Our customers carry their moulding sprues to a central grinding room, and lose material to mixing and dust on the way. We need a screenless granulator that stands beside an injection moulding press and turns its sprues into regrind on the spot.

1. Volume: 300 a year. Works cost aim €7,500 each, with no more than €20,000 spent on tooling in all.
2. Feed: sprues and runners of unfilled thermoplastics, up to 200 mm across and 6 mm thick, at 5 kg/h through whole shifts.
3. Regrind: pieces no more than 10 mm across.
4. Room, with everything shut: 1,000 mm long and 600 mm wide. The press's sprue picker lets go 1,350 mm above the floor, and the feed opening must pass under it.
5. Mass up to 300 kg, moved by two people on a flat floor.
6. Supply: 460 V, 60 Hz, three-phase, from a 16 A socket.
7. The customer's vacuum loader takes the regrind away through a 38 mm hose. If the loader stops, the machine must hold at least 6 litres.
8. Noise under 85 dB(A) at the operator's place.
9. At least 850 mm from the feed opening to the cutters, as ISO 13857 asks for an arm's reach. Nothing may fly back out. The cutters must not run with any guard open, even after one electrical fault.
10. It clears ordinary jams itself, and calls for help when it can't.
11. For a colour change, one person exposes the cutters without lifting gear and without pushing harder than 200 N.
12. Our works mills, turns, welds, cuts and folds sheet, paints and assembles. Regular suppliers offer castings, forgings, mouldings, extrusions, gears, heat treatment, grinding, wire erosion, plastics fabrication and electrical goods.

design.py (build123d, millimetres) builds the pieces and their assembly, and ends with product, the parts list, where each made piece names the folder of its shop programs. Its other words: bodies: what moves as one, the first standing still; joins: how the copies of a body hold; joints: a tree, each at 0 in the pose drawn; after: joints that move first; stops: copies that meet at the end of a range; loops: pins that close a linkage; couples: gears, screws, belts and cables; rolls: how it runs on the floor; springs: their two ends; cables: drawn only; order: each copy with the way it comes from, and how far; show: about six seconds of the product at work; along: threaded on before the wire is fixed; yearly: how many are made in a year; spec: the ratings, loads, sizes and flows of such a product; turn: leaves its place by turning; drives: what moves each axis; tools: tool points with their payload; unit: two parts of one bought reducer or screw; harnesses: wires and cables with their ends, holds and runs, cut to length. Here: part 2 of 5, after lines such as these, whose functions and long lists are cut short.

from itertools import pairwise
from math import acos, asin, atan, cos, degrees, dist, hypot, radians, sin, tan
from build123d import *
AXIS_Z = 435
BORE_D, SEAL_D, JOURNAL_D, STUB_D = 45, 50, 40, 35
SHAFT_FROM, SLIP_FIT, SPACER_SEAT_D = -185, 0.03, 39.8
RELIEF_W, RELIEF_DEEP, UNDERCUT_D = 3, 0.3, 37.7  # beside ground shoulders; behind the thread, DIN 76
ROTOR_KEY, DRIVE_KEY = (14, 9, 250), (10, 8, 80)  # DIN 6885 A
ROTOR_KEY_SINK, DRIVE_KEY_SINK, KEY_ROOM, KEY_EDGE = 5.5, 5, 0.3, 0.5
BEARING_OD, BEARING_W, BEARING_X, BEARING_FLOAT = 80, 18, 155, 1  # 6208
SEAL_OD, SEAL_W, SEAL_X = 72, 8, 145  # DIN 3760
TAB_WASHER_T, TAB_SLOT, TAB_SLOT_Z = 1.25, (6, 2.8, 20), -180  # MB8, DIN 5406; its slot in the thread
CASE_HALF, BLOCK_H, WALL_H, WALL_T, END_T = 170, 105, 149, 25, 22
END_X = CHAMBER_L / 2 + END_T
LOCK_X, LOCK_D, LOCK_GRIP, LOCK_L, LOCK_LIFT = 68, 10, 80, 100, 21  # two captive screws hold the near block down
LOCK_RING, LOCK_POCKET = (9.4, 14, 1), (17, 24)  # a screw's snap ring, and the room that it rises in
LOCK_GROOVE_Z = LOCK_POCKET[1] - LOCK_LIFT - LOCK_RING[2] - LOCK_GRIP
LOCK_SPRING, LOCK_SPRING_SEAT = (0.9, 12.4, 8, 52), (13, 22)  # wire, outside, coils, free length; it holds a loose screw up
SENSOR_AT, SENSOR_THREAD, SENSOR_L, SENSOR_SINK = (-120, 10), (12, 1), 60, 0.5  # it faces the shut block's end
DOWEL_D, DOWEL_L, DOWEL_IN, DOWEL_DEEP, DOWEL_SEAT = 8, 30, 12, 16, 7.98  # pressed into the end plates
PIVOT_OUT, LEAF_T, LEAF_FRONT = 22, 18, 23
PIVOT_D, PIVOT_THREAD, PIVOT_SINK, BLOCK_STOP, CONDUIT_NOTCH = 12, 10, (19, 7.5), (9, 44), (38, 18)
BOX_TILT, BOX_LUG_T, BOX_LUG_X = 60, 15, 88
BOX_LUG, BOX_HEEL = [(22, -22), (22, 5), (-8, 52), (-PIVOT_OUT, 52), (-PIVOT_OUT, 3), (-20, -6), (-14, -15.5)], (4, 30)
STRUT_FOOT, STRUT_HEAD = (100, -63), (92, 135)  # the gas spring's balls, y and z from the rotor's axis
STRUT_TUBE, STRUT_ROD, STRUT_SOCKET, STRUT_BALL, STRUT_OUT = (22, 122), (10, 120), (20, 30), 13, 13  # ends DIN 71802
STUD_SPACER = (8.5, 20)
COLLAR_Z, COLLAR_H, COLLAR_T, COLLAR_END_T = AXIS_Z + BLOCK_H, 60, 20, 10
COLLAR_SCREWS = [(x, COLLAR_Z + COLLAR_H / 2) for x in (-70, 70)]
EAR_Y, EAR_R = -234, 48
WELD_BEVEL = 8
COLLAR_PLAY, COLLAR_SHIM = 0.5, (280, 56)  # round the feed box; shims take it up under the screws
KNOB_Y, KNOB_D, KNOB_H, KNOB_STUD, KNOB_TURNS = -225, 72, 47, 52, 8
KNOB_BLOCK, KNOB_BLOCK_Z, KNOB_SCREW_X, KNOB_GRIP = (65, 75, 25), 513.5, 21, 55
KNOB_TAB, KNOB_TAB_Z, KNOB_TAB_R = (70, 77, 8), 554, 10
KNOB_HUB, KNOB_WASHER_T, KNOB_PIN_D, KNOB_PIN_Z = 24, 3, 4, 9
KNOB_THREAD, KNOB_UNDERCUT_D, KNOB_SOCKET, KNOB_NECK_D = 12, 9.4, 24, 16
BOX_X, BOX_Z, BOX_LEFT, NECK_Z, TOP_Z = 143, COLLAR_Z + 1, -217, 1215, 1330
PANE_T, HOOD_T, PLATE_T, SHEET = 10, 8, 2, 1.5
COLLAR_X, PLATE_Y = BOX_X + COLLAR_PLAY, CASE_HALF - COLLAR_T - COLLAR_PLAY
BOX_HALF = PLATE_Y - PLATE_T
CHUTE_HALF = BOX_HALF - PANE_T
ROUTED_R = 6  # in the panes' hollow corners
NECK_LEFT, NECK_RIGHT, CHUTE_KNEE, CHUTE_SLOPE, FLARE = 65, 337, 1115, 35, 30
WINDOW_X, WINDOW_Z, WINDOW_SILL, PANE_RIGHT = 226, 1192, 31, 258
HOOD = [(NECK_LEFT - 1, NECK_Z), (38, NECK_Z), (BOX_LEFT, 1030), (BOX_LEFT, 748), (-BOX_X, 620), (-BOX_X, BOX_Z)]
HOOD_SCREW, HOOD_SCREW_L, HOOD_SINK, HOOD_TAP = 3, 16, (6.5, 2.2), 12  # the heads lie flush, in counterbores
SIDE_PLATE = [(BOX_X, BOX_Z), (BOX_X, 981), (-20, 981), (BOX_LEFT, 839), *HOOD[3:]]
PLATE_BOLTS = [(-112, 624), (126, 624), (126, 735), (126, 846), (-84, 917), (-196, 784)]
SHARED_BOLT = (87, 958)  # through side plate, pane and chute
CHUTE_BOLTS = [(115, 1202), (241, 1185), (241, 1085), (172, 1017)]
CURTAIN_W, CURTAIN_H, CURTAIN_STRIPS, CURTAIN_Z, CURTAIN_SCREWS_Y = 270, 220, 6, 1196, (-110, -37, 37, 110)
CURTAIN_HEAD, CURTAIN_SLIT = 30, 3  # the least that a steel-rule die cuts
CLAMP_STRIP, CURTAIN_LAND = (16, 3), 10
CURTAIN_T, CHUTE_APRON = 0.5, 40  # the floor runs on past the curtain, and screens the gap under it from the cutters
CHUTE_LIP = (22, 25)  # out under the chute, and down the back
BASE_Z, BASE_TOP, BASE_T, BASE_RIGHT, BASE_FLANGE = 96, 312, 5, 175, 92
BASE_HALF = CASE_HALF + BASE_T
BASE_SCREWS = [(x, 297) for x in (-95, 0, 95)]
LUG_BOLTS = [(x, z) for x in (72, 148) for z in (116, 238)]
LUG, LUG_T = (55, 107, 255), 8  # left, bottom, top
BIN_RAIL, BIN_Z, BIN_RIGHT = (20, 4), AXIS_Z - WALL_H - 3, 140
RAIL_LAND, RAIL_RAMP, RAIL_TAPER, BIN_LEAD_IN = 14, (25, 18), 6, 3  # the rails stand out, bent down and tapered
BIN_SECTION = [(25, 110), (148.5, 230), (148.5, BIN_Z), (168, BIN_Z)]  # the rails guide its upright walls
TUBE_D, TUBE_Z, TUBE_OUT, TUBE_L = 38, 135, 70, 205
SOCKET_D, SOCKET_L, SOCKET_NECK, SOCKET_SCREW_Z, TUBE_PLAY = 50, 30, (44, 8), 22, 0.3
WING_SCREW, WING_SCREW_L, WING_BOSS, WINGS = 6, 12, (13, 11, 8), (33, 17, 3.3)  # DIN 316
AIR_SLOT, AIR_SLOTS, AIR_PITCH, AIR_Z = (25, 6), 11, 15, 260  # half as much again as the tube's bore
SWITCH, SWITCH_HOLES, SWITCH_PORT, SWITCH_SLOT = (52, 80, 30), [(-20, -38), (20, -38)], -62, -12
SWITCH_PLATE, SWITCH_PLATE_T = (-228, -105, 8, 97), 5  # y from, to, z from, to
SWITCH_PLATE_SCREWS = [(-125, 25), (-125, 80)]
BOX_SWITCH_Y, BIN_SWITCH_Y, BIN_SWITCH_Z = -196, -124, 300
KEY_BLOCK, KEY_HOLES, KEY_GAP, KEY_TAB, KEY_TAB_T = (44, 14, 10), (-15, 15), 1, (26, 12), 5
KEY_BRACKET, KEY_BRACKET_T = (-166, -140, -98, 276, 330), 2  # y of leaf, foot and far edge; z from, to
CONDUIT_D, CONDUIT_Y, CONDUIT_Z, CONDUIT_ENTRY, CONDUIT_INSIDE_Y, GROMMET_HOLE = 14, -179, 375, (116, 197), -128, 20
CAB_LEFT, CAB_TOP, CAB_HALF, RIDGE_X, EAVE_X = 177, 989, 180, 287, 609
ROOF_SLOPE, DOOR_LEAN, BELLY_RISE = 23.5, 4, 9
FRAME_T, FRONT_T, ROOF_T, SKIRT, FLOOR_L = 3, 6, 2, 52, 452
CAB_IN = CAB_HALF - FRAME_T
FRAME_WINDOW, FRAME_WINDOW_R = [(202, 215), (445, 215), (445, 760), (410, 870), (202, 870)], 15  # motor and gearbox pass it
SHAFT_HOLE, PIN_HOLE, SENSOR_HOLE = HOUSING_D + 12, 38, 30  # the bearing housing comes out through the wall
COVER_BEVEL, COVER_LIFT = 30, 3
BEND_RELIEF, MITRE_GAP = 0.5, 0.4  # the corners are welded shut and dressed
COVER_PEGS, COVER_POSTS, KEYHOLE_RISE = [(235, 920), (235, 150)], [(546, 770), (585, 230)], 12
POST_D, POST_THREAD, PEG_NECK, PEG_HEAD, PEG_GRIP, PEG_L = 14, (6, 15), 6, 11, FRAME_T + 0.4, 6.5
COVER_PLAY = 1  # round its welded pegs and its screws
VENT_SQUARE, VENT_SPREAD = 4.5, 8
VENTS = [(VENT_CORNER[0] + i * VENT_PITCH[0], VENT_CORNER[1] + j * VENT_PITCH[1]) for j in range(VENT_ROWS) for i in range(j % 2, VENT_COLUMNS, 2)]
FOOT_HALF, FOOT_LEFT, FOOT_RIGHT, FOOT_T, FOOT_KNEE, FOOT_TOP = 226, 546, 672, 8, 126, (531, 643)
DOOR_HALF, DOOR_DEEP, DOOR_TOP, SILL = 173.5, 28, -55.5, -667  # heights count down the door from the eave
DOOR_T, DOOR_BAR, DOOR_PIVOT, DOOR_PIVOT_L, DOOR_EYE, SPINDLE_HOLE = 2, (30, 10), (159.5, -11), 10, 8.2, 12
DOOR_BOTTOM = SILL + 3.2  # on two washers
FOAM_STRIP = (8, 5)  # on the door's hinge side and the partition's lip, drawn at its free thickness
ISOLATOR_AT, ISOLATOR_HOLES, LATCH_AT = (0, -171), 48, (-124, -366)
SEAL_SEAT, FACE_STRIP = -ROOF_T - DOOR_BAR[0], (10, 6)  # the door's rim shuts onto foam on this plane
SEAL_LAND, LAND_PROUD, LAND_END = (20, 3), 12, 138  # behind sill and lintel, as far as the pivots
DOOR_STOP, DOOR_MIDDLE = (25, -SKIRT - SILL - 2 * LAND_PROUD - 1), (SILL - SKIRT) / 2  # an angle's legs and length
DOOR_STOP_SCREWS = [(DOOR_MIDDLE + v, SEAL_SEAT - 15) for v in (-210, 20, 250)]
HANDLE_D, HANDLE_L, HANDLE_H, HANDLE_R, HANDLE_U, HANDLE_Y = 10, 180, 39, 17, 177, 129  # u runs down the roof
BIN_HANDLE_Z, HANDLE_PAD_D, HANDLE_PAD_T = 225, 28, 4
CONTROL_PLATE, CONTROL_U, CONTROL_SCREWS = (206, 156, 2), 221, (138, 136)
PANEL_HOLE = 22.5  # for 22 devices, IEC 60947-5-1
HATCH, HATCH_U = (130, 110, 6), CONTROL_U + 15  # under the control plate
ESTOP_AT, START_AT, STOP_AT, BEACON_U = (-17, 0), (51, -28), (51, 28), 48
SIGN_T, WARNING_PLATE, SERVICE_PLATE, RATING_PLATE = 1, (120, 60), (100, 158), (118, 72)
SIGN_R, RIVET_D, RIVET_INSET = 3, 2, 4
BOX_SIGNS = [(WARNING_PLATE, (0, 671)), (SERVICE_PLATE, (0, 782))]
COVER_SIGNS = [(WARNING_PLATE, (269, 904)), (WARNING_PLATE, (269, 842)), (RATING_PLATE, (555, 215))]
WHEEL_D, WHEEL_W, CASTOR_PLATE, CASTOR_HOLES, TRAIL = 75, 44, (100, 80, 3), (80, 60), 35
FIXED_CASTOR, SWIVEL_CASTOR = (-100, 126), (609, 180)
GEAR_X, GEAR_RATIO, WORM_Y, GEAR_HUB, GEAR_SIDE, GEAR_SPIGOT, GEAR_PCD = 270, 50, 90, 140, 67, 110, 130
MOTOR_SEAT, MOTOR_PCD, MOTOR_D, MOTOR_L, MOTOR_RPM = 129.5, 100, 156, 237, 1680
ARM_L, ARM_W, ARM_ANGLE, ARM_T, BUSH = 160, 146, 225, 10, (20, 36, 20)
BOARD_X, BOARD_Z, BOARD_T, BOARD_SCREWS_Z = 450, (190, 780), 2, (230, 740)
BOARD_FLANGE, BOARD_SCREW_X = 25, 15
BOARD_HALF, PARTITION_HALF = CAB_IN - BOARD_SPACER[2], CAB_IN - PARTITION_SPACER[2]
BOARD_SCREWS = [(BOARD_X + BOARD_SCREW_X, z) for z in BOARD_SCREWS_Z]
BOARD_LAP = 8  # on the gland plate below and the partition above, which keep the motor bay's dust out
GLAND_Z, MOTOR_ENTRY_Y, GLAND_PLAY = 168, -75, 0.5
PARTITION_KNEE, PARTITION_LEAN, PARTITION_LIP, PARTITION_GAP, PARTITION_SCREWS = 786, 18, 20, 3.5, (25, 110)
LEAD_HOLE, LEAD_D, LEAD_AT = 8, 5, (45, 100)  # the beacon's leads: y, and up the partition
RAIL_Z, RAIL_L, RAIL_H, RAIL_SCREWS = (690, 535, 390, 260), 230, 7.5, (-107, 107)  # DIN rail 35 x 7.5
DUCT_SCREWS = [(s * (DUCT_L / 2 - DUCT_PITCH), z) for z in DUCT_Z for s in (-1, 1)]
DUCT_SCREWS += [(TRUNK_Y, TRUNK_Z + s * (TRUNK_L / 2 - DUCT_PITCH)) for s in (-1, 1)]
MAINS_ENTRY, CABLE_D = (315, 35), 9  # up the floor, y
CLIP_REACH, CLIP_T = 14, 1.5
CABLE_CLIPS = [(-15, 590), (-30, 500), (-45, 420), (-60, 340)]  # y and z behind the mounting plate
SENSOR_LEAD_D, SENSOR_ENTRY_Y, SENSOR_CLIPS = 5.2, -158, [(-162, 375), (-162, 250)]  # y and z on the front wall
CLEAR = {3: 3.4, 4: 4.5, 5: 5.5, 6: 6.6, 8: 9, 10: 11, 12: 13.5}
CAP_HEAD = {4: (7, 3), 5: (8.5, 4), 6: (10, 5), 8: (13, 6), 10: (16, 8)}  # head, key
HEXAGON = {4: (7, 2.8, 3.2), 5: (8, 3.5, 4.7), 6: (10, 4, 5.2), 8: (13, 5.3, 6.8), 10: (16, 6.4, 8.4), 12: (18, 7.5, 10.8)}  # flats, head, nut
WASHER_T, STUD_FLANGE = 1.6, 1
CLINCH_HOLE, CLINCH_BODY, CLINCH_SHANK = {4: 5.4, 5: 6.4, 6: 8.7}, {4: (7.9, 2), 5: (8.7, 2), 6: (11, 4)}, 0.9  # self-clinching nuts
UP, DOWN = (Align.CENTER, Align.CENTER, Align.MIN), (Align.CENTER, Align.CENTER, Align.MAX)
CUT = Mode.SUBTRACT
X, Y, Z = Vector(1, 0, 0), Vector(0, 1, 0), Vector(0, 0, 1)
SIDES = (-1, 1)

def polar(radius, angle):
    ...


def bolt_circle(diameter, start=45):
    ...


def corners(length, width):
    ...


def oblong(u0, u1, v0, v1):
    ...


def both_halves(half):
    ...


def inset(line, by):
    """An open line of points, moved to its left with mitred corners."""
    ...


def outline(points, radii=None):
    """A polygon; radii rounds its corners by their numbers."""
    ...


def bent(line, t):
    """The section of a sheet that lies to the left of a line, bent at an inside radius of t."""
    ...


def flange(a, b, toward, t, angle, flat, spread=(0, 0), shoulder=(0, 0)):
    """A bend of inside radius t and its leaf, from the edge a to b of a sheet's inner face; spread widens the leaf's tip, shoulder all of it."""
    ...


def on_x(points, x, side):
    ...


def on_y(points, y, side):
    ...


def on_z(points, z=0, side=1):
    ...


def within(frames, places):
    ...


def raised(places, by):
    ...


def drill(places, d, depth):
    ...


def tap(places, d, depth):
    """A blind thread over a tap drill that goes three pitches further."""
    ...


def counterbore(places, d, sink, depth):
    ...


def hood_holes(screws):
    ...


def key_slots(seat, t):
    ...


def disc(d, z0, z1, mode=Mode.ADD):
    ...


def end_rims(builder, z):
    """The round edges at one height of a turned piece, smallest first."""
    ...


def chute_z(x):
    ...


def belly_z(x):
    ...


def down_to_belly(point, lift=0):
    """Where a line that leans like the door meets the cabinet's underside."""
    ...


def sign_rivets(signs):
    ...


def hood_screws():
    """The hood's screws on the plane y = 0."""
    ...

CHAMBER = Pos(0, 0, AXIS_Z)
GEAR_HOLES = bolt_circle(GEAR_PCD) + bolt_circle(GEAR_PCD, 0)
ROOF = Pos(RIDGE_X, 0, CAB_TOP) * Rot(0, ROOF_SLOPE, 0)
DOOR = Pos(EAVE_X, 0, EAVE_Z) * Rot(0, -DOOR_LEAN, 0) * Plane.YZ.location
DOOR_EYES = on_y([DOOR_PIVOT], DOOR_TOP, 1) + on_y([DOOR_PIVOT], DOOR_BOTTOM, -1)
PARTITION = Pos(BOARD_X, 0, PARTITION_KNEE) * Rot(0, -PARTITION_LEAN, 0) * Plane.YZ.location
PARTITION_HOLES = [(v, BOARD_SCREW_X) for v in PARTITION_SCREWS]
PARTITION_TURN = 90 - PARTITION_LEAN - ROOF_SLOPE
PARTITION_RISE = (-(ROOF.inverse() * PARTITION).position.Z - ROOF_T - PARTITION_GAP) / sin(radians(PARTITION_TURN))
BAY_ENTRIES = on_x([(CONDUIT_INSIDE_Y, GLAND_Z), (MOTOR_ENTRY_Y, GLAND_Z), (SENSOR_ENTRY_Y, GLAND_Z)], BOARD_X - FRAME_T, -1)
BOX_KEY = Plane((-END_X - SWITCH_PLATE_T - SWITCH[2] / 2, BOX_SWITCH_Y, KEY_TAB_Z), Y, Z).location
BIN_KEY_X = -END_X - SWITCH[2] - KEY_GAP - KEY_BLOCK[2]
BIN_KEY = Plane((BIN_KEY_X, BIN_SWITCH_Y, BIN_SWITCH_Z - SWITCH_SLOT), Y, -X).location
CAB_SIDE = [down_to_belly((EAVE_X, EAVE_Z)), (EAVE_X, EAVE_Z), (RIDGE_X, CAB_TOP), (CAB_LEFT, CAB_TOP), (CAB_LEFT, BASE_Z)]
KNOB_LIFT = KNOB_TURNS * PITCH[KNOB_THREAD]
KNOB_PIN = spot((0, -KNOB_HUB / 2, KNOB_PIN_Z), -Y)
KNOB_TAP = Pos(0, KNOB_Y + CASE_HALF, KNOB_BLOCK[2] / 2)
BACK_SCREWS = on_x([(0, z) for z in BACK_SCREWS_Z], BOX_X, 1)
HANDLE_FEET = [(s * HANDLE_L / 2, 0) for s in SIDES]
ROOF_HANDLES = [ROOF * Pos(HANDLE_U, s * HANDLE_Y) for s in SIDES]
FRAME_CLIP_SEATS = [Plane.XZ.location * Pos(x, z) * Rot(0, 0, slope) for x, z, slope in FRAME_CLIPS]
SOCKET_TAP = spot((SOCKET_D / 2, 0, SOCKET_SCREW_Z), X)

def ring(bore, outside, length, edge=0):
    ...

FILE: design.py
def make_knob_block():
    depth = KNOB_BLOCK[1]
    with BuildPart() as block:
        Box(*KNOB_BLOCK, align=(Align.CENTER, Align.MAX, Align.CENTER))
        chamfer(block.faces().sort_by(Axis.Y)[0].edges(), 1)
        counterbore(on_y([(s * KNOB_SCREW_X, 0) for s in SIDES], -depth, -1), 8, depth - KNOB_GRIP, depth)
        drill([KNOB_TAP], KNOB_THREAD, KNOB_BLOCK[2])
    return block.part


def make_knob_spindle():
    """z = 0 is the foot of the knob's hub; the neck passes through the tab, and the keeper nut is tightened against it."""
    shoulder = -KNOB_WASHER_T - KNOB_TAB[2] - KNOB_LIFT
    with BuildPart() as spindle:
        disc(KNOB_THREAD - 0.05, -KNOB_WASHER_T - 1, KNOB_SOCKET - 2)
        disc(KNOB_NECK_D, shoulder, -KNOB_WASHER_T - 1)
        disc(KNOB_UNDERCUT_D, shoulder - RELIEF_W, shoulder)  # undercut, DIN 76
        disc(KNOB_THREAD, -KNOB_STUD, shoulder - RELIEF_W)
        chamfer([*end_rims(spindle, -KNOB_STUD), *end_rims(spindle, KNOB_SOCKET - 2)], 1.2)
        drill([KNOB_PIN], KNOB_PIN_D, KNOB_HUB)
    return spindle.part


def make_switch_plate():
    with BuildPart() as plate:
        with BuildSketch(Plane.YZ):
            add(outline(oblong(*SWITCH_PLATE), {0: 5, 1: 5, 2: 5, 3: 15}))
        extrude(amount=-SWITCH_PLATE_T)
        drill(on_x(SWITCH_PLATE_SCREWS, 0, 1), CLEAR[6], SWITCH_PLATE_T)
        drill(on_x([(BOX_SWITCH_Y + u, BLOCK_H + v) for u, v in SWITCH_HOLES], 0, 1), 5, SWITCH_PLATE_T)
    return plate.part


# Collar: z = 0 is its underside


def make_collar_side():
    """Its inner corners are bevelled for seams that are dressed flush."""
    with BuildPart() as bar:
        Box(2 * COLLAR_X, COLLAR_T, COLLAR_H, align=UP)
        chamfer(bar.edges().filter_by(Axis.Z).group_by(Axis.Y)[0], WELD_BEVEL)
        drill(on_y([(x, z - COLLAR_Z) for x, z in COLLAR_SCREWS], COLLAR_T / 2, 1), CLEAR[6], COLLAR_T)
    return bar.part


def make_collar_end():
    with BuildPart() as bar:
        Box(COLLAR_END_T, 2 * CASE_HALF, COLLAR_H, align=UP)
    return bar.part


def make_collar_ear():
    with BuildPart() as bar:
        with BuildSketch(Plane.YZ):
            add(outline(oblong(EAR_Y, CASE_HALF, 0, COLLAR_H), {3: EAR_R}))
        extrude(amount=COLLAR_END_T / 2, both=True)
        drill(on_x([(STRUT_HEAD[0], STRUT_HEAD[1] - BLOCK_H)], COLLAR_END_T / 2, 1), 8, COLLAR_END_T)
    return bar.part


def make_stud_spacer():
    """It brings the gas spring's upper stud level with the end plate."""
    return ring(*STUD_SPACER, END_X - COLLAR_X - COLLAR_END_T)


def make_collar_lug():
    """Its heel meets the far block when the feed box is open."""
    (u, v), (du, dv) = polar(-PIVOT_OUT, BOX_TILT), polar(1, BOX_TILT - 90)
    heel = [(u + d * du, v + d * dv) for d in BOX_HEEL]
    with BuildPart() as lug:
        with BuildSketch(Plane.YZ):
            Polygon(*BOX_LUG, *heel, align=None)
            Circle(PIVOT_THREAD / 2, mode=CUT)
        extrude(amount=BOX_LUG_T / 2, both=True)
    return lug.part


def make_collar_shim():
    """The collar's screws lie at z = 0."""
    with BuildPart() as shim:
        with BuildSketch(Plane.XZ):
            RectangleRounded(*COLLAR_SHIM, 3)
        extrude(amount=COLLAR_PLAY / 2, both=True)
        drill(on_y([(x, 0) for x, _ in COLLAR_SCREWS], COLLAR_PLAY / 2, 1), CLEAR[6], COLLAR_PLAY)
    return shim.part


def make_knob_tab():
    width, depth, t = KNOB_TAB
    with BuildPart() as tab:
        with BuildSketch():
            add(outline(oblong(-width / 2, width / 2, -depth, 0), {0: KNOB_TAB_R, 1: KNOB_TAB_R}))
        extrude(amount=t)
        drill([Pos(0, KNOB_Y + CASE_HALF, t)], KNOB_NECK_D + 1.5, t)
    return tab.part


def make_key_tab():
    """Its origin lies over the switch key, whose length runs along x."""
    reach = -COLLAR_X - COLLAR_END_T - BOX_KEY.position.X
    with BuildPart() as tab:
        with BuildSketch():
            add(outline(oblong(EAR_Y - BOX_SWITCH_Y + 1, KEY_TAB[0], -reach, KEY_TAB[1]), {2: 3, 3: 3}))
        extrude(amount=KEY_TAB_T)
        key_slots(Pos(), KEY_TAB_T)
    return tab.part


# Feed box and chute


def make_pane():
    back, top, under = BOX_X - HOOD_T, NECK_Z - 1, inset(HOOD, HOOD_T)
    edge = [(NECK_LEFT + 1, under[0][1]), *under[1:], (back, BOX_Z), (back, chute_z(back)), (PANE_RIGHT, chute_z(PANE_RIGHT)),
            (PANE_RIGHT, top), (NECK_LEFT + PANE_T, top)]
    with BuildPart() as pane:
        with BuildSketch(Plane.XZ):
            add(outline(edge, {0: ROUTED_R, 1: HOOD_T, 2: HOOD_T, 3: HOOD_T, 4: 2 * HOOD_T, 7: ROUTED_R}))
        extrude(amount=PANE_T / 2, both=True)
        drill(on_y([*PLATE_BOLTS, SHARED_BOLT, *CHUTE_BOLTS], PANE_T / 2, 1), CLEAR[8], PANE_T)
        drill(on_y(COLLAR_SCREWS, PANE_T / 2, 1), CLEAR[6], PANE_T)
        tap(raised(hood_screws() + BACK_SCREWS, -HOOD_T), HOOD_SCREW, HOOD_TAP)
    return pane.part


def make_hood():
    with BuildPart() as hood:
        with BuildSketch(Plane.XZ):
            add(bent(HOOD, HOOD_T))
        extrude(amount=BOX_HALF, both=True)
        hood_holes(hood_screws())
    return hood.part


def make_box_back():
    with BuildPart() as back:
        with BuildSketch(Plane.YZ.offset(BOX_X)):
            Polygon(*oblong(-BOX_HALF, BOX_HALF, BOX_Z, int(chute_z(BOX_X - HOOD_T) - ROUTED_R / 2)), align=None)
        extrude(amount=-HOOD_T)
        hood_holes(BACK_SCREWS)
    return back.part


def make_far_side_plate():
    with BuildPart() as plate:
        with BuildSketch(Plane.XZ):
            Polygon(*SIDE_PLATE, align=None)
        extrude(amount=PLATE_T / 2, both=True)
        drill(on_y([*PLATE_BOLTS, SHARED_BOLT], PLATE_T / 2, 1), CLEAR[8], PLATE_T)
        drill(on_y(COLLAR_SCREWS, PLATE_T / 2, 1), CLEAR[6], PLATE_T)
    return plate.part


def make_near_side_plate():
    with BuildPart() as plate:
        add(make_far_side_plate())
        drill(on_y(sign_rivets(BOX_SIGNS), PLATE_T / 2, 1), RIVET_D, PLATE_T)
    return plate.part


FLARE_SETBACK = SHEET * tan(radians(FLARE / 2))
FLARE_Z = NECK_Z - FLARE_SETBACK


def funnel_leaf(a, b, outward):
    flat = (TOP_Z - NECK_Z) / cos(radians(FLARE)) - SHEET * tan(radians(FLARE)) - FLARE_SETBACK
    spread = flat * sin(radians(FLARE))
    return flange((*a, FLARE_Z), (*b, FLARE_Z), outward, SHEET, FLARE, flat, (spread, spread))


def make_near_chute_side():
    """y = 0 is the outer face."""
    edge = [(NECK_LEFT, chute_z(NECK_LEFT)), (NECK_RIGHT, CHUTE_KNEE), (NECK_RIGHT, FLARE_Z), (NECK_LEFT, FLARE_Z)]
    window = [(NECK_LEFT, WINDOW_Z), (WINDOW_X, WINDOW_Z), *[(x, chute_z(x) + WINDOW_SILL) for x in (WINDOW_X, NECK_LEFT)]]
    with BuildPart() as side:
        with BuildSketch(Plane.XZ):
            add(outline(edge + window, {5: 2, 6: 2}))
        extrude(amount=-SHEET)
        add(funnel_leaf((NECK_LEFT, 0), (NECK_RIGHT, 0), -Y))
        drill(on_y([SHARED_BOLT, *CHUTE_BOLTS], 0, -1), CLEAR[8], SHEET)
    return side.part


def make_far_chute_side():
    with BuildPart() as side:
        add(make_near_chute_side())
        mirror(about=Plane.XZ, mode=Mode.REPLACE)
    return side.part


def make_chute_floor():
    half, lip = CHUTE_HALF - SHEET, NECK_LEFT - CHUTE_APRON
    with BuildPart() as floor:
        with BuildSketch(Plane.XZ):
            add(bent([(lip, chute_z(lip)), (NECK_RIGHT, CHUTE_KNEE), (NECK_RIGHT, FLARE_Z)], SHEET))
        extrude(amount=half, both=True)
        add(funnel_leaf((NECK_RIGHT, -half), (NECK_RIGHT, half), X))
    return floor.part


def make_chute_front():
    half = CHUTE_HALF - SHEET
    with BuildPart() as front:
        with BuildSketch(Plane.YZ.offset(NECK_LEFT)):
            Polygon(*oblong(-half, half, CURTAIN_Z - CURTAIN_LAND, FLARE_Z), align=None)
        extrude(amount=SHEET)
        add(funnel_leaf((NECK_LEFT, half), (NECK_LEFT, -half), -X))
        drill(on_x([(y, CURTAIN_Z) for y in CURTAIN_SCREWS_Y], NECK_LEFT, -1), CLEAR[4], SHEET)
    return front.part


def make_chute_lip():
    """It closes the gap over the feed box's back."""
    top, drop = BOX_X + CHUTE_LIP[0], CHUTE_LIP[1]
    with BuildPart() as lip:
        with BuildSketch(Plane.XZ):
            add(bent([(top, chute_z(top)), (BOX_X, chute_z(BOX_X)), (BOX_X, chute_z(BOX_X) - drop)], SHEET))
        extrude(amount=CHUTE_HALF - SHEET, both=True)
    return lip.part


def make_curtain():
    """Its strips are light enough for a single sprue to push aside."""
    pitch, top = CURTAIN_W / CURTAIN_STRIPS, CLAMP_STRIP[0] / 2
    with BuildPart() as curtain:
        with BuildSketch(Plane.YZ):
            Polygon(*oblong(-CURTAIN_W / 2, CURTAIN_W / 2, top - CURTAIN_H, top), align=None)
            with Locations((0, top - CURTAIN_H)):
                with GridLocations(pitch, 0, CURTAIN_STRIPS - 1, 1):
                    SlotOverall(2 * (CURTAIN_H - CURTAIN_HEAD), CURTAIN_SLIT, rotation=90, mode=CUT)
        extrude(amount=CURTAIN_T)
        drill(on_x([(y, 0) for y in CURTAIN_SCREWS_Y], 0, -1), CLEAR[4], CURTAIN_T)
    return curtain.part


def make_curtain_clamp():
    width, t = CLAMP_STRIP
    with BuildPart() as strip:
        with BuildSketch(Plane.YZ):
            RectangleRounded(CURTAIN_W, width, 2)
        extrude(amount=t)
        drill(on_x([(y, 0) for y in CURTAIN_SCREWS_Y], 0, -1), CLEAR[4], t)
    return strip.part


def sign_plate(size):
    with BuildPart() as plate:
        with BuildSketch(Plane.XZ):
            RectangleRounded(*size, SIGN_R)
        extrude(amount=SIGN_T)
        drill(on_y(sign_rivets([(size, (0, 0))]), 0, 1), RIVET_D + 0.2, SIGN_T)
    return plate.part


def make_warning_plate():
    return sign_plate(WARNING_PLATE)


def make_service_plate():
    return sign_plate(SERVICE_PLATE)


def make_rating_plate():
    return sign_plate(RATING_PLATE)


# Base and bin


def make_far_base_side():
    with BuildPart() as side:
        with BuildSketch(Plane.YZ.offset(-END_X)):
            add(bent([(BASE_HALF - BASE_FLANGE, BASE_Z), (BASE_HALF, BASE_Z), (BASE_HALF, BASE_TOP)], BASE_T))
        extrude(amount=END_X + BASE_RIGHT)
        drill(on_y(BASE_SCREWS, BASE_HALF, 1), CLEAR[10], BASE_T)
        drill(on_y(LUG_BOLTS, BASE_HALF, 1), CLEAR[8], BASE_T)
        drill(within([Pos(FIXED_CASTOR)], on_z(corners(*CASTOR_HOLES), BASE_Z, -1)), CLEAR[8], BASE_T)
    return side.part


def make_near_base_side():
    with BuildPart() as side:
        add(make_far_base_side())
        mirror(about=Plane.XZ, mode=Mode.REPLACE)
        drill(on_y([CONDUIT_ENTRY], -BASE_HALF, -1), GROMMET_HOLE, BASE_T)
    return side.part


def make_bin_rail():
    """The bin's flange is set down on its nose, which leads it in."""
    width, t = BIN_RAIL
    with BuildPart() as rail:
        with BuildSketch():
            Polygon(*oblong(-RAIL_LAND, END_X + BIN_RIGHT, -width / 2, width / 2), align=None)
        extrude(amount=-t)
        add(flange((-RAIL_LAND, width / 2, -t), (-RAIL_LAND, -width / 2, -t), -Z, t, *RAIL_RAMP, (-RAIL_TAPER, -RAIL_TAPER)))
    return rail.part


def make_bin_trough():
    with BuildPart() as trough:
        with BuildSketch(Plane.YZ):
            add(bent(both_halves(BIN_SECTION), SHEET))
        extrude(amount=END_X + BIN_RIGHT)
    return trough.part


def make_bin_back():
    """The loader's conveying air comes in through its slots."""
    with BuildPart() as back:
        with BuildSketch(Plane.YZ):
            Polygon(*both_halves(BIN_SECTION[:3]), align=None)
            with Locations((0, AIR_Z)):
                with GridLocations(AIR_PITCH, 0, AIR_SLOTS, 1):
                    SlotOverall(*AIR_SLOT, rotation=90, mode=CUT)
        extrude(amount=SHEET)
    return back.part


def make_bin_front():
    """It passes between the rails, and stops on the end plate."""
    (sole, low), (half, knee), *_ = BIN_SECTION
    with BuildPart() as front:
        with BuildSketch(Plane.YZ):
            add(outline(both_halves([(sole + 5, low - 4), (half, knee - 8), (half, BIN_Z + 13)]), dict.fromkeys(range(6), 3)))
        extrude(amount=-SHEET)
        drill(on_x([(0, TUBE_Z)], 0, 1), TUBE_D + 2 * TUBE_PLAY, SHEET)
        drill(on_x([(y, BIN_HANDLE_Z) for y, _ in HANDLE_FEET], 0, 1), CLEAR[5], SHEET)
    return front.part


def make_tube_socket():
    """Its neck is welded to the bin; the suction tube slides in it, and pulls out for cleaning."""
    neck_d, neck_l = SOCKET_NECK
    with BuildPart() as socket:
        disc(neck_d, 0, neck_l)
        disc(SOCKET_D, neck_l, SOCKET_L)
        disc(TUBE_D + TUBE_PLAY, 0, SOCKET_L, CUT)
        chamfer(end_rims(socket, SOCKET_L), 0.5)
        drill([SOCKET_TAP], WING_SCREW, SOCKET_D / 2)
    return socket.part


def make_suction_tube():
    """Takes a 38 loader hose; the mitred end opens downward in the bin."""
    with BuildPart() as tube:
        disc(TUBE_D, 0, TUBE_L + TUBE_D)
        Hole(TUBE_D / 2 - SHEET)
        chamfer(end_rims(tube, 0)[-1], 1)
        split(bisect_by=Plane((0, 0, TUBE_L), z_dir=Y - Z))
    return tube.part


def make_key_bracket():
    near, foot, far, low, high = KEY_BRACKET
    t = KEY_BRACKET_T
    root = low + 2 * t
    with BuildPart() as bracket:
        with BuildSketch(Plane.YZ.offset(BIN_KEY_X)):
            add(outline([(near, root + t), (foot, root + t), (foot, root), (far, root), (far, high), (near, high)], {0: 2, 4: 5, 5: 20}))
        extrude(amount=-t)
        add(flange((BIN_KEY_X, far, root), (BIN_KEY_X, foot, root), X, t, 90, -END_X - SHEET - BIN_KEY_X - t))
        key_slots(BIN_KEY, t)
    return bracket.part


# Cabinet


def side_frame(seats, thread):
    """The seats are those of the nuts that only this side has."""
    with BuildPart() as frame:
        with BuildSketch(Plane.XZ):
            add(outline(CAB_SIDE, {1: 2 * ROOF_T, 2: 2 * ROOF_T}))
            add(outline(FRAME_WINDOW, dict.fromkeys(range(5), FRAME_WINDOW_R)), mode=CUT)
            for x, z in COVER_PEGS:  # keyholes
                with Locations((x, z + KEYHOLE_RISE)):
                    Circle(PEG_HEAD / 2 + COVER_PLAY, mode=CUT)
                with Locations((x, z + KEYHOLE_RISE / 2)):
                    SlotOverall(KEYHOLE_RISE + PEG_NECK, PEG_NECK + 2 * COVER_PLAY, rotation=90, mode=CUT)
        extrude(amount=FRAME_T / 2, both=True)
        drill(on_y(COVER_POSTS, FRAME_T / 2, 1), POST_THREAD[0] + 2 * COVER_PLAY, FRAME_T)
        drill(on_y(BOARD_SCREWS, FRAME_T / 2, 1), CLINCH_HOLE[6], FRAME_T)
        drill(within([PARTITION], on_x(PARTITION_HOLES, FRAME_T / 2, 1)), CLINCH_HOLE[5], FRAME_T)
        drill(raised(seats, FRAME_T / 2), CLINCH_HOLE[thread], FRAME_T)
    return frame.part


def make_near_side_frame():
    return side_frame(within([DOOR], on_x(DOOR_STOP_SCREWS, 0, 1)), 5)


def make_far_side_frame():
    return side_frame(within(FRAME_CLIP_SEATS, [Pos(0, CLIP_REACH)]), 4)


def make_front_wall():
    pin_y, pin_z = polar(ARM_L, ARM_ANGLE)
    with BuildPart() as wall:
        with BuildSketch(Plane.YZ):
            Polygon(*oblong(-CAB_IN, CAB_IN, BASE_Z + 0.5, CAB_TOP - ROOF_T), align=None)
        extrude(amount=FRONT_T)
        drill(on_x([(0, AXIS_Z)], 0, -1), SHAFT_HOLE, FRONT_T)
        drill(on_x([(pin_y, AXIS_Z + pin_z)], 0, -1), PIN_HOLE, FRONT_T)
        drill(within([CHAMBER], on_x([SENSOR_AT], 0, -1)), SENSOR_HOLE, FRONT_T)
        drill(on_x([(y + CLIP_REACH, z) for y, z in SENSOR_CLIPS], 0, -1), 4, FRONT_T)
        drill(on_x([(CONDUIT_INSIDE_Y, CONDUIT_ENTRY[1])], 0, -1), GROMMET_HOLE, FRONT_T)
    return wall.part


def make_cabinet_floor():
    with BuildPart() as floor:
        with BuildSketch():
            Polygon(*oblong(FRONT_T + 0.6, FLOOR_L, -CAB_IN, CAB_IN), align=None)
        extrude(amount=FRAME_T)
        drill(on_z([MAINS_ENTRY], FRAME_T), 20 + GLAND_PLAY, FRAME_T)
    return floor.part

def make_gland_plate():
    foot = belly_z(BOARD_X) + FRAME_T / cos(radians(BELLY_RISE))
    with BuildPart() as plate:
        with BuildSketch(Plane.YZ.offset(BOARD_X)):
            Polygon(*oblong(-CAB_IN, CAB_IN, foot, BOARD_Z[0] + BOARD_LAP), align=None)
        extrude(amount=-FRAME_T)
        for entry, thread in zip(BAY_ENTRIES, (16, 20, 12)):  # for glands, EN 62444
            drill([entry], thread + GLAND_PLAY, FRAME_T)
    return plate.part


def make_roof():
    hem = (DOOR * Pos(0, -SKIRT)).position
    with BuildPart() as roof:
        with BuildSketch(Plane.XZ):
            add(bent([(hem.X, hem.Z), *CAB_SIDE[1:4]], ROOF_T))
        extrude(amount=CAB_IN, both=True)
        with BuildSketch(Plane(ROOF * Pos(HATCH_U, 0))):
            RectangleRounded(*HATCH)
        extrude(amount=-ROOF_T, mode=CUT)
        drill(within([ROOF * Pos(CONTROL_U, 0)], on_z(corners(*CONTROL_SCREWS))), CLINCH_HOLE[4], ROOF_T)
        drill(within(ROOF_HANDLES, on_z(HANDLE_FEET)), CLEAR[5], ROOF_T)
        drill([ROOF * Pos(BEACON_U, 0)], PANEL_HOLE, ROOF_T)
    return roof.part


def make_far_lug():
    left, low, high = LUG
    with BuildPart() as lug:
        with BuildSketch(Plane.XZ):
            add(outline(oblong(left, CAB_LEFT, low, high), {0: 5, 3: 5}))
        extrude(amount=LUG_T / 2, both=True)
        drill(on_y(LUG_BOLTS, LUG_T / 2, 1), 8, LUG_T)
    return lug.part


def make_near_lug():
    with BuildPart() as lug:
        add(make_far_lug())
        drill(on_y([CONDUIT_ENTRY], LUG_T / 2, 1), 40, LUG_T)
    return lug.part


def make_door_bar():
    """Sill and lintel, on the door's axes; y = 0 is its upper face."""
    width, t = DOOR_BAR
    with BuildPart() as bar:
        with Locations((0, 0, -ROOF_T)):
            Box(2 * CAB_IN, t, width, align=(Align.CENTER, Align.MAX, Align.MAX))
        drill(on_y([DOOR_PIVOT], 0, 1), 6, t)
    return bar.part


def make_foot_plate():
    x, y = SWIVEL_CASTOR
    with BuildPart() as plate:
        with BuildSketch():
            Polygon(*oblong(FOOT_LEFT - x, FOOT_RIGHT - x, -FOOT_HALF, FOOT_HALF), align=None)
        extrude(amount=FOOT_T)
        drill(within([Pos(0, s * y) for s in SIDES], on_z(corners(*CASTOR_HOLES), FOOT_T)), 8, FOOT_T)
    return plate.part


FOOT_SOLE = BASE_Z + FOOT_T
FOOT_BACK = [(FOOT_RIGHT - 0.5, FOOT_SOLE + 1.2), *[(x, belly_z(x)) for x in reversed(FOOT_TOP)]]
FOOT_FRONT = [(FOOT_TOP[0] + 1, belly_z(FOOT_TOP[0]) - 4.1), (FOOT_LEFT, FOOT_KNEE), (FOOT_LEFT, FOOT_SOLE)]


def foot_sheet(line):
    with BuildPart() as sheet:
        with BuildSketch(Plane.XZ):
            add(bent(line, FRAME_T))
        extrude(amount=FOOT_HALF - FRAME_T, both=True)
    return sheet.part


def make_foot_back():
    return foot_sheet(FOOT_BACK)


def make_foot_front():
    return foot_sheet(FOOT_FRONT)


def make_foot_cap():
    with BuildPart() as cap:
        with BuildSketch(Plane.XZ):
            add(outline([(FOOT_RIGHT, FOOT_SOLE), *FOOT_BACK[1:], *FOOT_FRONT], {1: 2 * FRAME_T}))
        extrude(amount=FRAME_T / 2, both=True)
    return cap.part


def cover(side, rivets=()):
    """A shallow tray with bevelled sides; y = 0 is the inner face."""
    setback = 2 * SHEET * tan(radians(45 / 2))
    _, eave, ridge, top, (left, _) = inset(CAB_SIDE, COVER_BEVEL + setback)
    lift = COVER_LIFT + 2 * SHEET
    face = [down_to_belly(eave, lift), eave, ridge, top, (left, belly_z(left) + lift)]
    reach = COVER_BEVEL - SHEET - 0.7
    mitres = [BELLY_RISE - DOOR_LEAN, (90 - DOOR_LEAN - ROOF_SLOPE) / 2, ROOF_SLOPE / 2, 45, -BELLY_RISE]
    spreads = [reach * tan(radians(angle)) for angle in mitres]
    shoulders = [BEND_RELIEF - MITRE_GAP / 2 + polar(SHEET, 45)[1] * tan(radians(angle)) for angle in mitres]
    folds = [(90, reach - 2, (reach - 4, reach - 4))]
    folds += [(45, hypot(reach, reach), *[(ends[k], ends[k - 1])[::side] for ends in (spreads, shoulders)]) for k in range(1, 5)]
    points = [Vector(x, 0, z) for x, z in face]
    reliefs = [(points[k - 1] - a).normalized() * BEND_RELIEF for k, a in enumerate(points)]
    edges = [(a + reliefs[k], points[k - 1] - reliefs[k])[::side] for k, a in enumerate(points)]
    with BuildPart() as tray:
        with BuildSketch(Plane.XZ):
            Polygon(*face, align=None)
            if rivets:
                with Locations(*rivets):
                    Circle(RIVET_D / 2, mode=CUT)
            with Locations(*VENTS):
                with Locations((0, 0), *bolt_circle(2 * VENT_SPREAD)):
                    Rectangle(VENT_SQUARE, VENT_SQUARE, rotation=45, mode=CUT)
        extrude(amount=-side * SHEET)
        add([flange(*edge, Y * -side, SHEET, *fold) for edge, fold in zip(edges, folds)])
    return tray.part


def make_far_cover():
    return cover(1)


def make_near_cover():
    return cover(-1, sign_rivets(COVER_SIGNS))


def make_cover_peg():
    """z = 0 bears on the side frame, and the head drops behind its keyhole."""
    with BuildPart() as peg:
        disc(POST_D, SHEET - COVER_BEVEL, 0)
        disc(PEG_NECK, 0, PEG_GRIP)
        disc(PEG_HEAD, PEG_GRIP, PEG_L)
        chamfer(end_rims(peg, PEG_L), 1)
    return peg.part


def make_cover_post():
    with BuildPart() as post:
        disc(POST_D, SHEET - COVER_BEVEL, 0)
        tap([Pos()], *POST_THREAD)
    return post.part


def make_door():
    """A pan; z = 0 is the outer face, y = 0 the eave."""
    r, shoulder = 2 * DOOR_T, DOOR_T + BEND_RELIEF - MITRE_GAP / 2
    face = oblong(r - DOOR_HALF, DOOR_HALF - r, DOOR_BOTTOM + r, DOOR_TOP - r)
    points = [Vector(u, v, -DOOR_T) for u, v in face]
    with BuildPart() as door:
        with BuildSketch():
            Polygon(*face, align=None)
        extrude(amount=-DOOR_T)
        for k, b in enumerate(points):
            relief = (b - points[k - 1]).normalized() * BEND_RELIEF
            add(flange(points[k - 1] + relief, b - relief, -Z, DOOR_T, 90, DOOR_DEEP - r, shoulder=(shoulder, shoulder)))
        drill(DOOR_EYES, DOOR_EYE, DOOR_T)
        drill(on_z([LATCH_AT]), PANEL_HOLE, DOOR_T)
        drill(on_z([ISOLATOR_AT]), SPINDLE_HOLE, DOOR_T)
        drill(within([Pos(ISOLATOR_AT)], on_z(corners(ISOLATOR_HOLES, ISOLATOR_HOLES))), CLEAR[4], DOOR_T)
    return door.part


def make_door_seal():
    """On the hinge side it lifts off the frame as the door opens."""
    width, t = FOAM_STRIP
    with BuildPart() as seal:
        with BuildSketch(Plane((0, (DOOR_TOP + DOOR_BOTTOM) / 2, -DOOR_DEEP))):
            RectangleRounded(2 * (DOOR_HALF + t), DOOR_TOP - DOOR_BOTTOM + 2 * t, t)
            Rectangle(2 * DOOR_HALF, DOOR_TOP - DOOR_BOTTOM, mode=CUT)
            split(bisect_by=Plane.YZ.offset(LAND_END))
        extrude(amount=width)
    return seal.part


def make_door_stop():
    """The door shuts on its seal, and the latch's cam turns behind it."""
    leg, length = DOOR_STOP
    with BuildPart() as stop:
        with BuildSketch(Plane.XZ.offset(-DOOR_MIDDLE)):
            with Locations((-CAB_IN, SEAL_SEAT)):
                Polygon((0, 0), (0, -leg), (FRAME_T, -leg), (FRAME_T, -FRAME_T), (leg, -FRAME_T), (leg, 0), align=None)
        extrude(amount=length / 2, both=True)
        drill(on_x(DOOR_STOP_SCREWS, -CAB_IN, -1), CLEAR[5], FRAME_T)
    return stop.part


def make_seal_land():
    """Stitch-welded behind its door bar, so that both stay straight."""
    with BuildPart() as land:
        Box(CAB_IN + LAND_END, *SEAL_LAND, align=DOWN)
    return land.part


def make_handle():
    (left, _), (right, _) = HANDLE_FEET
    with BuildPart() as handle:
        with BuildLine(Plane.XZ):
            FilletPolyline((left, 0), (left, HANDLE_H), (right, HANDLE_H), (right, 0), radius=HANDLE_R)
        with BuildSketch():
            with Locations((left, 0)):
                Circle(HANDLE_D / 2)
        sweep()
        tap(on_z(HANDLE_FEET, 0, -1), 5, 12)
    return handle.part


def make_handle_pad():
    """It backs the sheet under a handle's foot."""
    return ring(CLEAR[5], HANDLE_PAD_D, HANDLE_PAD_T)


def make_control_plate():
    length, width, t = CONTROL_PLATE
    with BuildPart() as plate:
        with BuildSketch():
            RectangleRounded(length, width, 2)
        extrude(amount=-t)
        drill(on_z([ESTOP_AT, START_AT, STOP_AT]), PANEL_HOLE, t)
        drill(on_z(corners(*CONTROL_SCREWS)), CLEAR[4], t)
    return plate.part


def make_mounting_plate():
    low, high = BOARD_Z
    with BuildPart() as plate:
        with BuildSketch(Plane.XY.offset(low)):
            add(bent([(BOARD_FLANGE, BOARD_HALF), (0, BOARD_HALF), (0, -BOARD_HALF), (BOARD_FLANGE, -BOARD_HALF)], BOARD_T))
        extrude(amount=high - low)
        for s in SIDES:
            drill(on_y([(BOARD_SCREW_X, z) for z in BOARD_SCREWS_Z], s * BOARD_HALF, s), CLEAR[6], BOARD_T)
        drill(on_x([(y, z) for y in RAIL_SCREWS for z in RAIL_Z] + DUCT_SCREWS, 0, -1), CLINCH_HOLE[4], BOARD_T)
        drill(on_x([(y + CLIP_REACH, z) for y, z in CABLE_CLIPS], 0, -1), CLINCH_HOLE[4], BOARD_T)
    return plate.part


def make_partition():
    """It leans back from the mounting plate to the roof; z = 0 is the face toward the door, and y runs up it."""
    t, turn, rise = BOARD_T, PARTITION_TURN, PARTITION_RISE
    (u, v), half, leg = polar(PARTITION_LIP, -turn), PARTITION_HALF - 2 * t, BOARD_FLANGE - t
    line = [(rise + u, v), (rise, 0), (0, 0), polar(BOARD_Z[1] - BOARD_LAP - PARTITION_KNEE, PARTITION_LEAN)]
    with BuildPart() as partition:
        with BuildSketch(Plane.YZ):
            add(bent(line, t))
        extrude(amount=PARTITION_HALF)
        with BuildSketch():  # the bend reliefs are stopped with sealant
            Polygon(*oblong(half, CAB_IN, t, rise - 2 * t), align=None)
        extrude(amount=-t, mode=CUT)
        add(flange((half, rise - 3 * t, 0), (half, 2 * t, 0), Z, t, 90, leg, (-leg / tan(radians(turn)), 0)))
        drill(on_x(PARTITION_HOLES, PARTITION_HALF, 1), CLEAR[5], t)
        mirror(about=Plane.YZ)
        drill(on_z([LEAD_AT]), LEAD_HOLE, t)
    return partition.part


def make_foam_strip(length, section):
    with BuildPart() as seal:
        Box(length, *section, align=UP)
    return seal.part


# Standard parts


def hexagon(flats, z0, z1):
    with BuildPart() as prism:
        with BuildSketch(Plane.XY.offset(z0)):
            RegularPolygon(flats / 2, 6, major_radius=False)
        extrude(amount=z1 - z0)
    return prism.part


def make_cap_screw(d, length):
    head, key = CAP_HEAD[d]
    with BuildPart() as screw:
        disc(head, 0, d)
        disc(d, -length, 0)
        chamfer([*end_rims(screw, d), *end_rims(screw, -length)], 0.5)
        add(hexagon(key, 0.45 * d, d), mode=CUT)
    return screw.part


def make_lock_screw():
    with BuildPart() as screw:
        add(make_cap_screw(LOCK_D, LOCK_L))
        with Locations((0, 0, LOCK_GROOVE_Z)):
            add(ring(*LOCK_RING), mode=CUT)
    return screw.part


def make_lock_ring():
    with BuildPart() as snap:
        add(ring(*LOCK_RING))
        Box(LOCK_D, 2, LOCK_D, align=(Align.MIN, Align.CENTER, Align.CENTER), mode=CUT)
    return snap.part


def make_lock_spring():
    wire, outside, *_ = LOCK_SPRING
    return ring(outside - 2 * wire, outside, LOCK_SPRING_SEAT[1])


def make_hex_bolt(d, length):
    flats, head, _ = HEXAGON[d]
    with BuildPart() as bolt:
        disc(d, -length, 0)
        chamfer(end_rims(bolt, -length), 0.5)
        add(hexagon(flats, 0, head))
    return bolt.part


def make_pan_screw(d, length):
    head, height = {3: (5.6, 2.4), 4: (8, 3.1), 5: (9.5, 3.7)}[d]
    with BuildPart() as screw:
        disc(head, 0, height)
        fillet(end_rims(screw, height), 0.45 * d)
        disc(d, -length, 0)
        with Locations(Pos(0, 0, height), Pos(0, 0, height) * Rot(0, 0, 90)):
            Box(d, 0.8, height / 2, align=DOWN, mode=CUT)
    return screw.part


def make_button_screw(d, length):
    head, key = {3: (5.7, 2), 8: (14, 5)}[d]
    with BuildPart() as screw:
        disc(head, 0, 0.55 * d)
        fillet(end_rims(screw, 0.55 * d), 0.47 * d)
        disc(d, -length, 0)
        chamfer(end_rims(screw, -length), 0.5)
        add(hexagon(key, 0.2 * d, d), mode=CUT)
    return screw.part


def make_wing_screw():
    (seat, top, boss), (span, height, t) = WING_BOSS, WINGS
    lobe = 0.165 * span
    with BuildPart() as screw:
        Cone(seat / 2, top / 2, boss, align=UP)
        for s in SIDES:
            with BuildSketch(Plane.XZ):
                with Locations((s * (span / 2 - lobe), height - lobe)):
                    Circle(lobe)
                with Locations((s * top / 4, 0.55 * boss)):
                    Rectangle(top / 4, 0.7 * boss)
                make_hull()
            extrude(amount=t / 2, both=True, taper=8)
        disc(WING_SCREW, -WING_SCREW_L, 0)
        chamfer(end_rims(screw, -WING_SCREW_L), 0.6)
    return screw.part


def make_weld_stud():
    with BuildPart() as stud:
        disc(13, 0, STUD_FLANGE)
        disc(5, 0, 12)
        chamfer(end_rims(stud, 12), 0.5)
    return stud.part


def make_shoulder_screw(d, length):
    head, height, key, thread = {8: (13, 5.5, 4, 9.5), 12: (18, 8, 6, 16)}[d]
    with BuildPart() as screw:
        disc(head, 0, height)
        chamfer(end_rims(screw, height), 0.6)
        disc(d - 0.04, -length, 0)
        disc(d - 2, -length - thread, 0)
        add(hexagon(key, 0.4 * height, height), mode=CUT)
    return screw.part


def make_nut(d, flats, height):
    with BuildPart() as nut:
        add(hexagon(flats, 0, height))
        Hole(d / 2)
    return nut.part


def make_clinch_nut(d):
    body, height = CLINCH_BODY[d]
    with BuildPart() as nut:
        disc(body, 0, height)
        disc(CLINCH_HOLE[d], -CLINCH_SHANK, 0)
        Hole(d / 2)
    return nut.part


def make_nylon_nut(d):
    flats, _, height = HEXAGON[d]
    with BuildPart() as nut:
        add(hexagon(flats, 0, height))
        disc(0.9 * flats, height, height + max(1.8, 0.3 * d))
        Hole(d / 2)
    return nut.part


def make_flange_nut():
    with BuildPart() as nut:
        disc(26, 0, 2)
        add(hexagon(HEXAGON[12][0], 0, 12))
        Hole(6)
    return nut.part


def make_dowel(length):
    with BuildPart() as dowel:
        disc(DOWEL_D, 0, length)
        chamfer(dowel.edges().filter_by(GeomType.CIRCLE), 0.8)
    return dowel.part


def make_drive_rivet():
    with BuildPart() as rivet:
        disc(3.5, 0, 1.3)
        fillet(end_rims(rivet, 1.3), 1.1)
        disc(RIVET_D, -3, 0)
    return rivet.part


def make_parallel_key(width, height, length):
    with BuildPart() as key:
        with BuildSketch(Plane((0, 0, 0), Z, Y)):
            SlotOverall(length, width)
        extrude(amount=height)
        chamfer(key.edges().group_by(Axis.Y)[-1], KEY_EDGE)
    return key.part


def make_bearing_inner_ring():
    with BuildPart() as race:
        disc(52.8, 0, BEARING_W)
        disc(56, 5, BEARING_W - 5)  # the row of balls
        Hole(JOURNAL_D / 2)
    return race.part


def make_bearing_outer_ring():
    with BuildPart() as race:
        add(ring(53, BEARING_OD, BEARING_W, 0.3))
        disc(56.04, 4.98, BEARING_W - 4.98, CUT)
    return race.part


def make_shaft_seal():
    with BuildPart() as seal:
        add(ring(SEAL_D, SEAL_OD, SEAL_W, 0.5))
        add(ring(SEAL_D + 6, SEAL_OD - 5, SEAL_W - 2.5), mode=CUT)
    return seal.part


def make_shaft_nut():
    with BuildPart() as nut:
        Cone(25, 29, 2.3, align=UP)
        disc(58, 2.3, 9)
        Hole(JOURNAL_D / 2)
        with PolarLocations(29, 4):
            Box(5, 6, 18, mode=CUT)
    return nut.part


def make_tab_washer():
    """Its tongue lies in the shaft's slot, and one of its teeth is bent into the nut."""
    t, width = TAB_WASHER_T, TAB_SLOT[0] - 0.2
    with BuildPart() as washer:
        with BuildSketch(Plane.XZ):
            Polygon((JOURNAL_D / 2 + 0.1, 0), (25, 0), (31, 2.8), (31, 2.8 + t), (25, t), (JOURNAL_D / 2 + 0.1, t), align=None)
        revolve(axis=Axis.Z)
        with PolarLocations(31, 13, 90 + 180 / 13):
            Box(10, 7, 10, mode=CUT)
        with Locations((0, JOURNAL_D / 2)):
            Box(width, 2 * TAB_SLOT[1] - 0.6, t, align=UP)
        with Locations((0, 31)):
            Box(10, 6, 10, mode=CUT)
        with BuildSketch(Plane.YZ):
            Polygon(*oblong(28 - t, 28, 1.5, 6), align=None)
        extrude(amount=width / 2, both=True)
    return washer.part


def make_star_knob():
    with BuildPart() as knob:
        with BuildSketch(Plane.XY.offset(KNOB_H)) as star:
            Circle(KNOB_D / 2)
            with PolarLocations(0.58 * KNOB_D, 8, 25):
                Circle(0.14 * KNOB_D, mode=CUT)
            fillet(star.vertices(), 4.5)
        extrude(amount=-12)
        fillet(knob.edges().filter_by(Plane.XY), 3.5)
        disc(KNOB_HUB, 0, KNOB_H - 12)
        disc(KNOB_THREAD, 0, KNOB_SOCKET, CUT)
        drill([KNOB_PIN], KNOB_PIN_D, KNOB_HUB)
    return knob.part


def make_spring_pin(d, length):
    with BuildPart() as pin:
        disc(d, -length, 0)
        chamfer(pin.edges().filter_by(GeomType.CIRCLE), 0.1 * d)
        disc(0.6 * d, -length, 0, CUT)
        Box(d, 0.1 * d, length, align=(Align.MIN, Align.CENTER, Align.MAX), mode=CUT)
    return pin.part


# Gas spring: z runs from a ball's centre toward the other, and the stud leaves along +x


def ball_socket():
    outside, length = STRUT_SOCKET
    with BuildPart() as socket:
        Sphere(outside / 2)
        split(bisect_by=Plane.YZ.offset(4), keep=Keep.BOTTOM)
        disc(STRUT_BALL, STRUT_BALL / 2 + 0.5, length)
        Sphere(STRUT_BALL / 2 + 0.05, mode=CUT)
    return socket.part


def make_gas_spring_tube():
    (d, length), start = STRUT_TUBE, STRUT_SOCKET[1]
    with BuildPart() as tube:
        add(ball_socket())
        disc(d, start, start + length)
        fillet([end_rims(tube, z)[-1] for z in (start, start + length)], 2)
        disc(STRUT_ROD[0] + 0.1, start + 3, start + length, CUT)
    return tube.part


def make_gas_spring_rod():
    (d, length), start = STRUT_ROD, STRUT_SOCKET[1]
    with BuildPart() as rod:
        add(ball_socket())
        disc(d, start, start + length)
    return rod.part


def make_ball_stud():
    with BuildPart() as stud:
        disc(8, -13, STRUT_OUT)
        add(hexagon(13, 0, 4))
        with Locations((0, 0, STRUT_OUT)):
            Sphere(STRUT_BALL / 2)
    return stud.part


# Drive units


def make_gearbox_housing():
    """The output's axis is x; the worm stands upright beside it."""
    with BuildPart() as housing:
        with Locations((0, 16, 0)):
            Box(56, 238, 170)
            with GridLocations(0, 227, 1, 2):  # feet
                Box(2 * GEAR_SIDE, 11, 170)
        drill(on_y(corners(100, 140), 135, 1) + on_y(corners(100, 140), -103, -1), 13, 11)
        with Locations(Plane.YZ):
            Cylinder(88, 90)
            Cylinder(GEAR_PCD / 2 + 12, 2 * GEAR_SIDE)
            Cylinder((GEAR_SPIGOT - SLIP_FIT) / 2, GEAR_HUB)
        with Locations((0, WORM_Y, 0)):
            disc(76, -103, MOTOR_SEAT)
            disc(120, MOTOR_SEAT - 10, MOTOR_SEAT)  # IEC 80 B14
            disc(80, MOTOR_SEAT - 4, MOTOR_SEAT, CUT)
            disc(30.2, -97, MOTOR_SEAT, CUT)
            disc(42.2, MOTOR_SEAT - 60.1, MOTOR_SEAT - 47.9, CUT)
            drill(on_z(bolt_circle(MOTOR_PCD), MOTOR_SEAT), CLEAR[6], 10)
        with Locations((0, -60, 0)):  # drain plug below, breather above
            add(hexagon(22, -93, 93))
            disc(18, 0, 105)
        with Locations(Plane.YZ):
            Cylinder(28.1, GEAR_HUB, mode=CUT)
            Cylinder(77, 30.2, mode=CUT)
        for s in SIDES:
            drill(on_x(GEAR_HOLES, s * GEAR_SIDE, s), 10, 17)
    return housing.part


def make_gearbox_wheel():
    width, height, _ = DRIVE_KEY
    with BuildPart() as wheel:
        with Locations(Plane.YZ):
            Cylinder(28, GEAR_HUB)
            Cylinder(74.5, 30)
            Cylinder(STUB_D / 2, GEAR_HUB, mode=CUT)
        Box(GEAR_HUB, width, STUB_D / 2 + height - DRIVE_KEY_SINK + KEY_ROOM, align=UP, mode=CUT)
    return wheel.part


def make_gearbox_worm():
    """On the motor's axes."""
    with BuildPart() as worm:
        disc(30, 5, MOTOR_SEAT + 96.8)
        disc(42, 48, 60)  # thrust bearing
        disc(19, 0, 42, CUT)
        Box(6, 12.3, 42, align=(Align.CENTER, Align.MIN, Align.MIN), mode=CUT)
    return worm.part
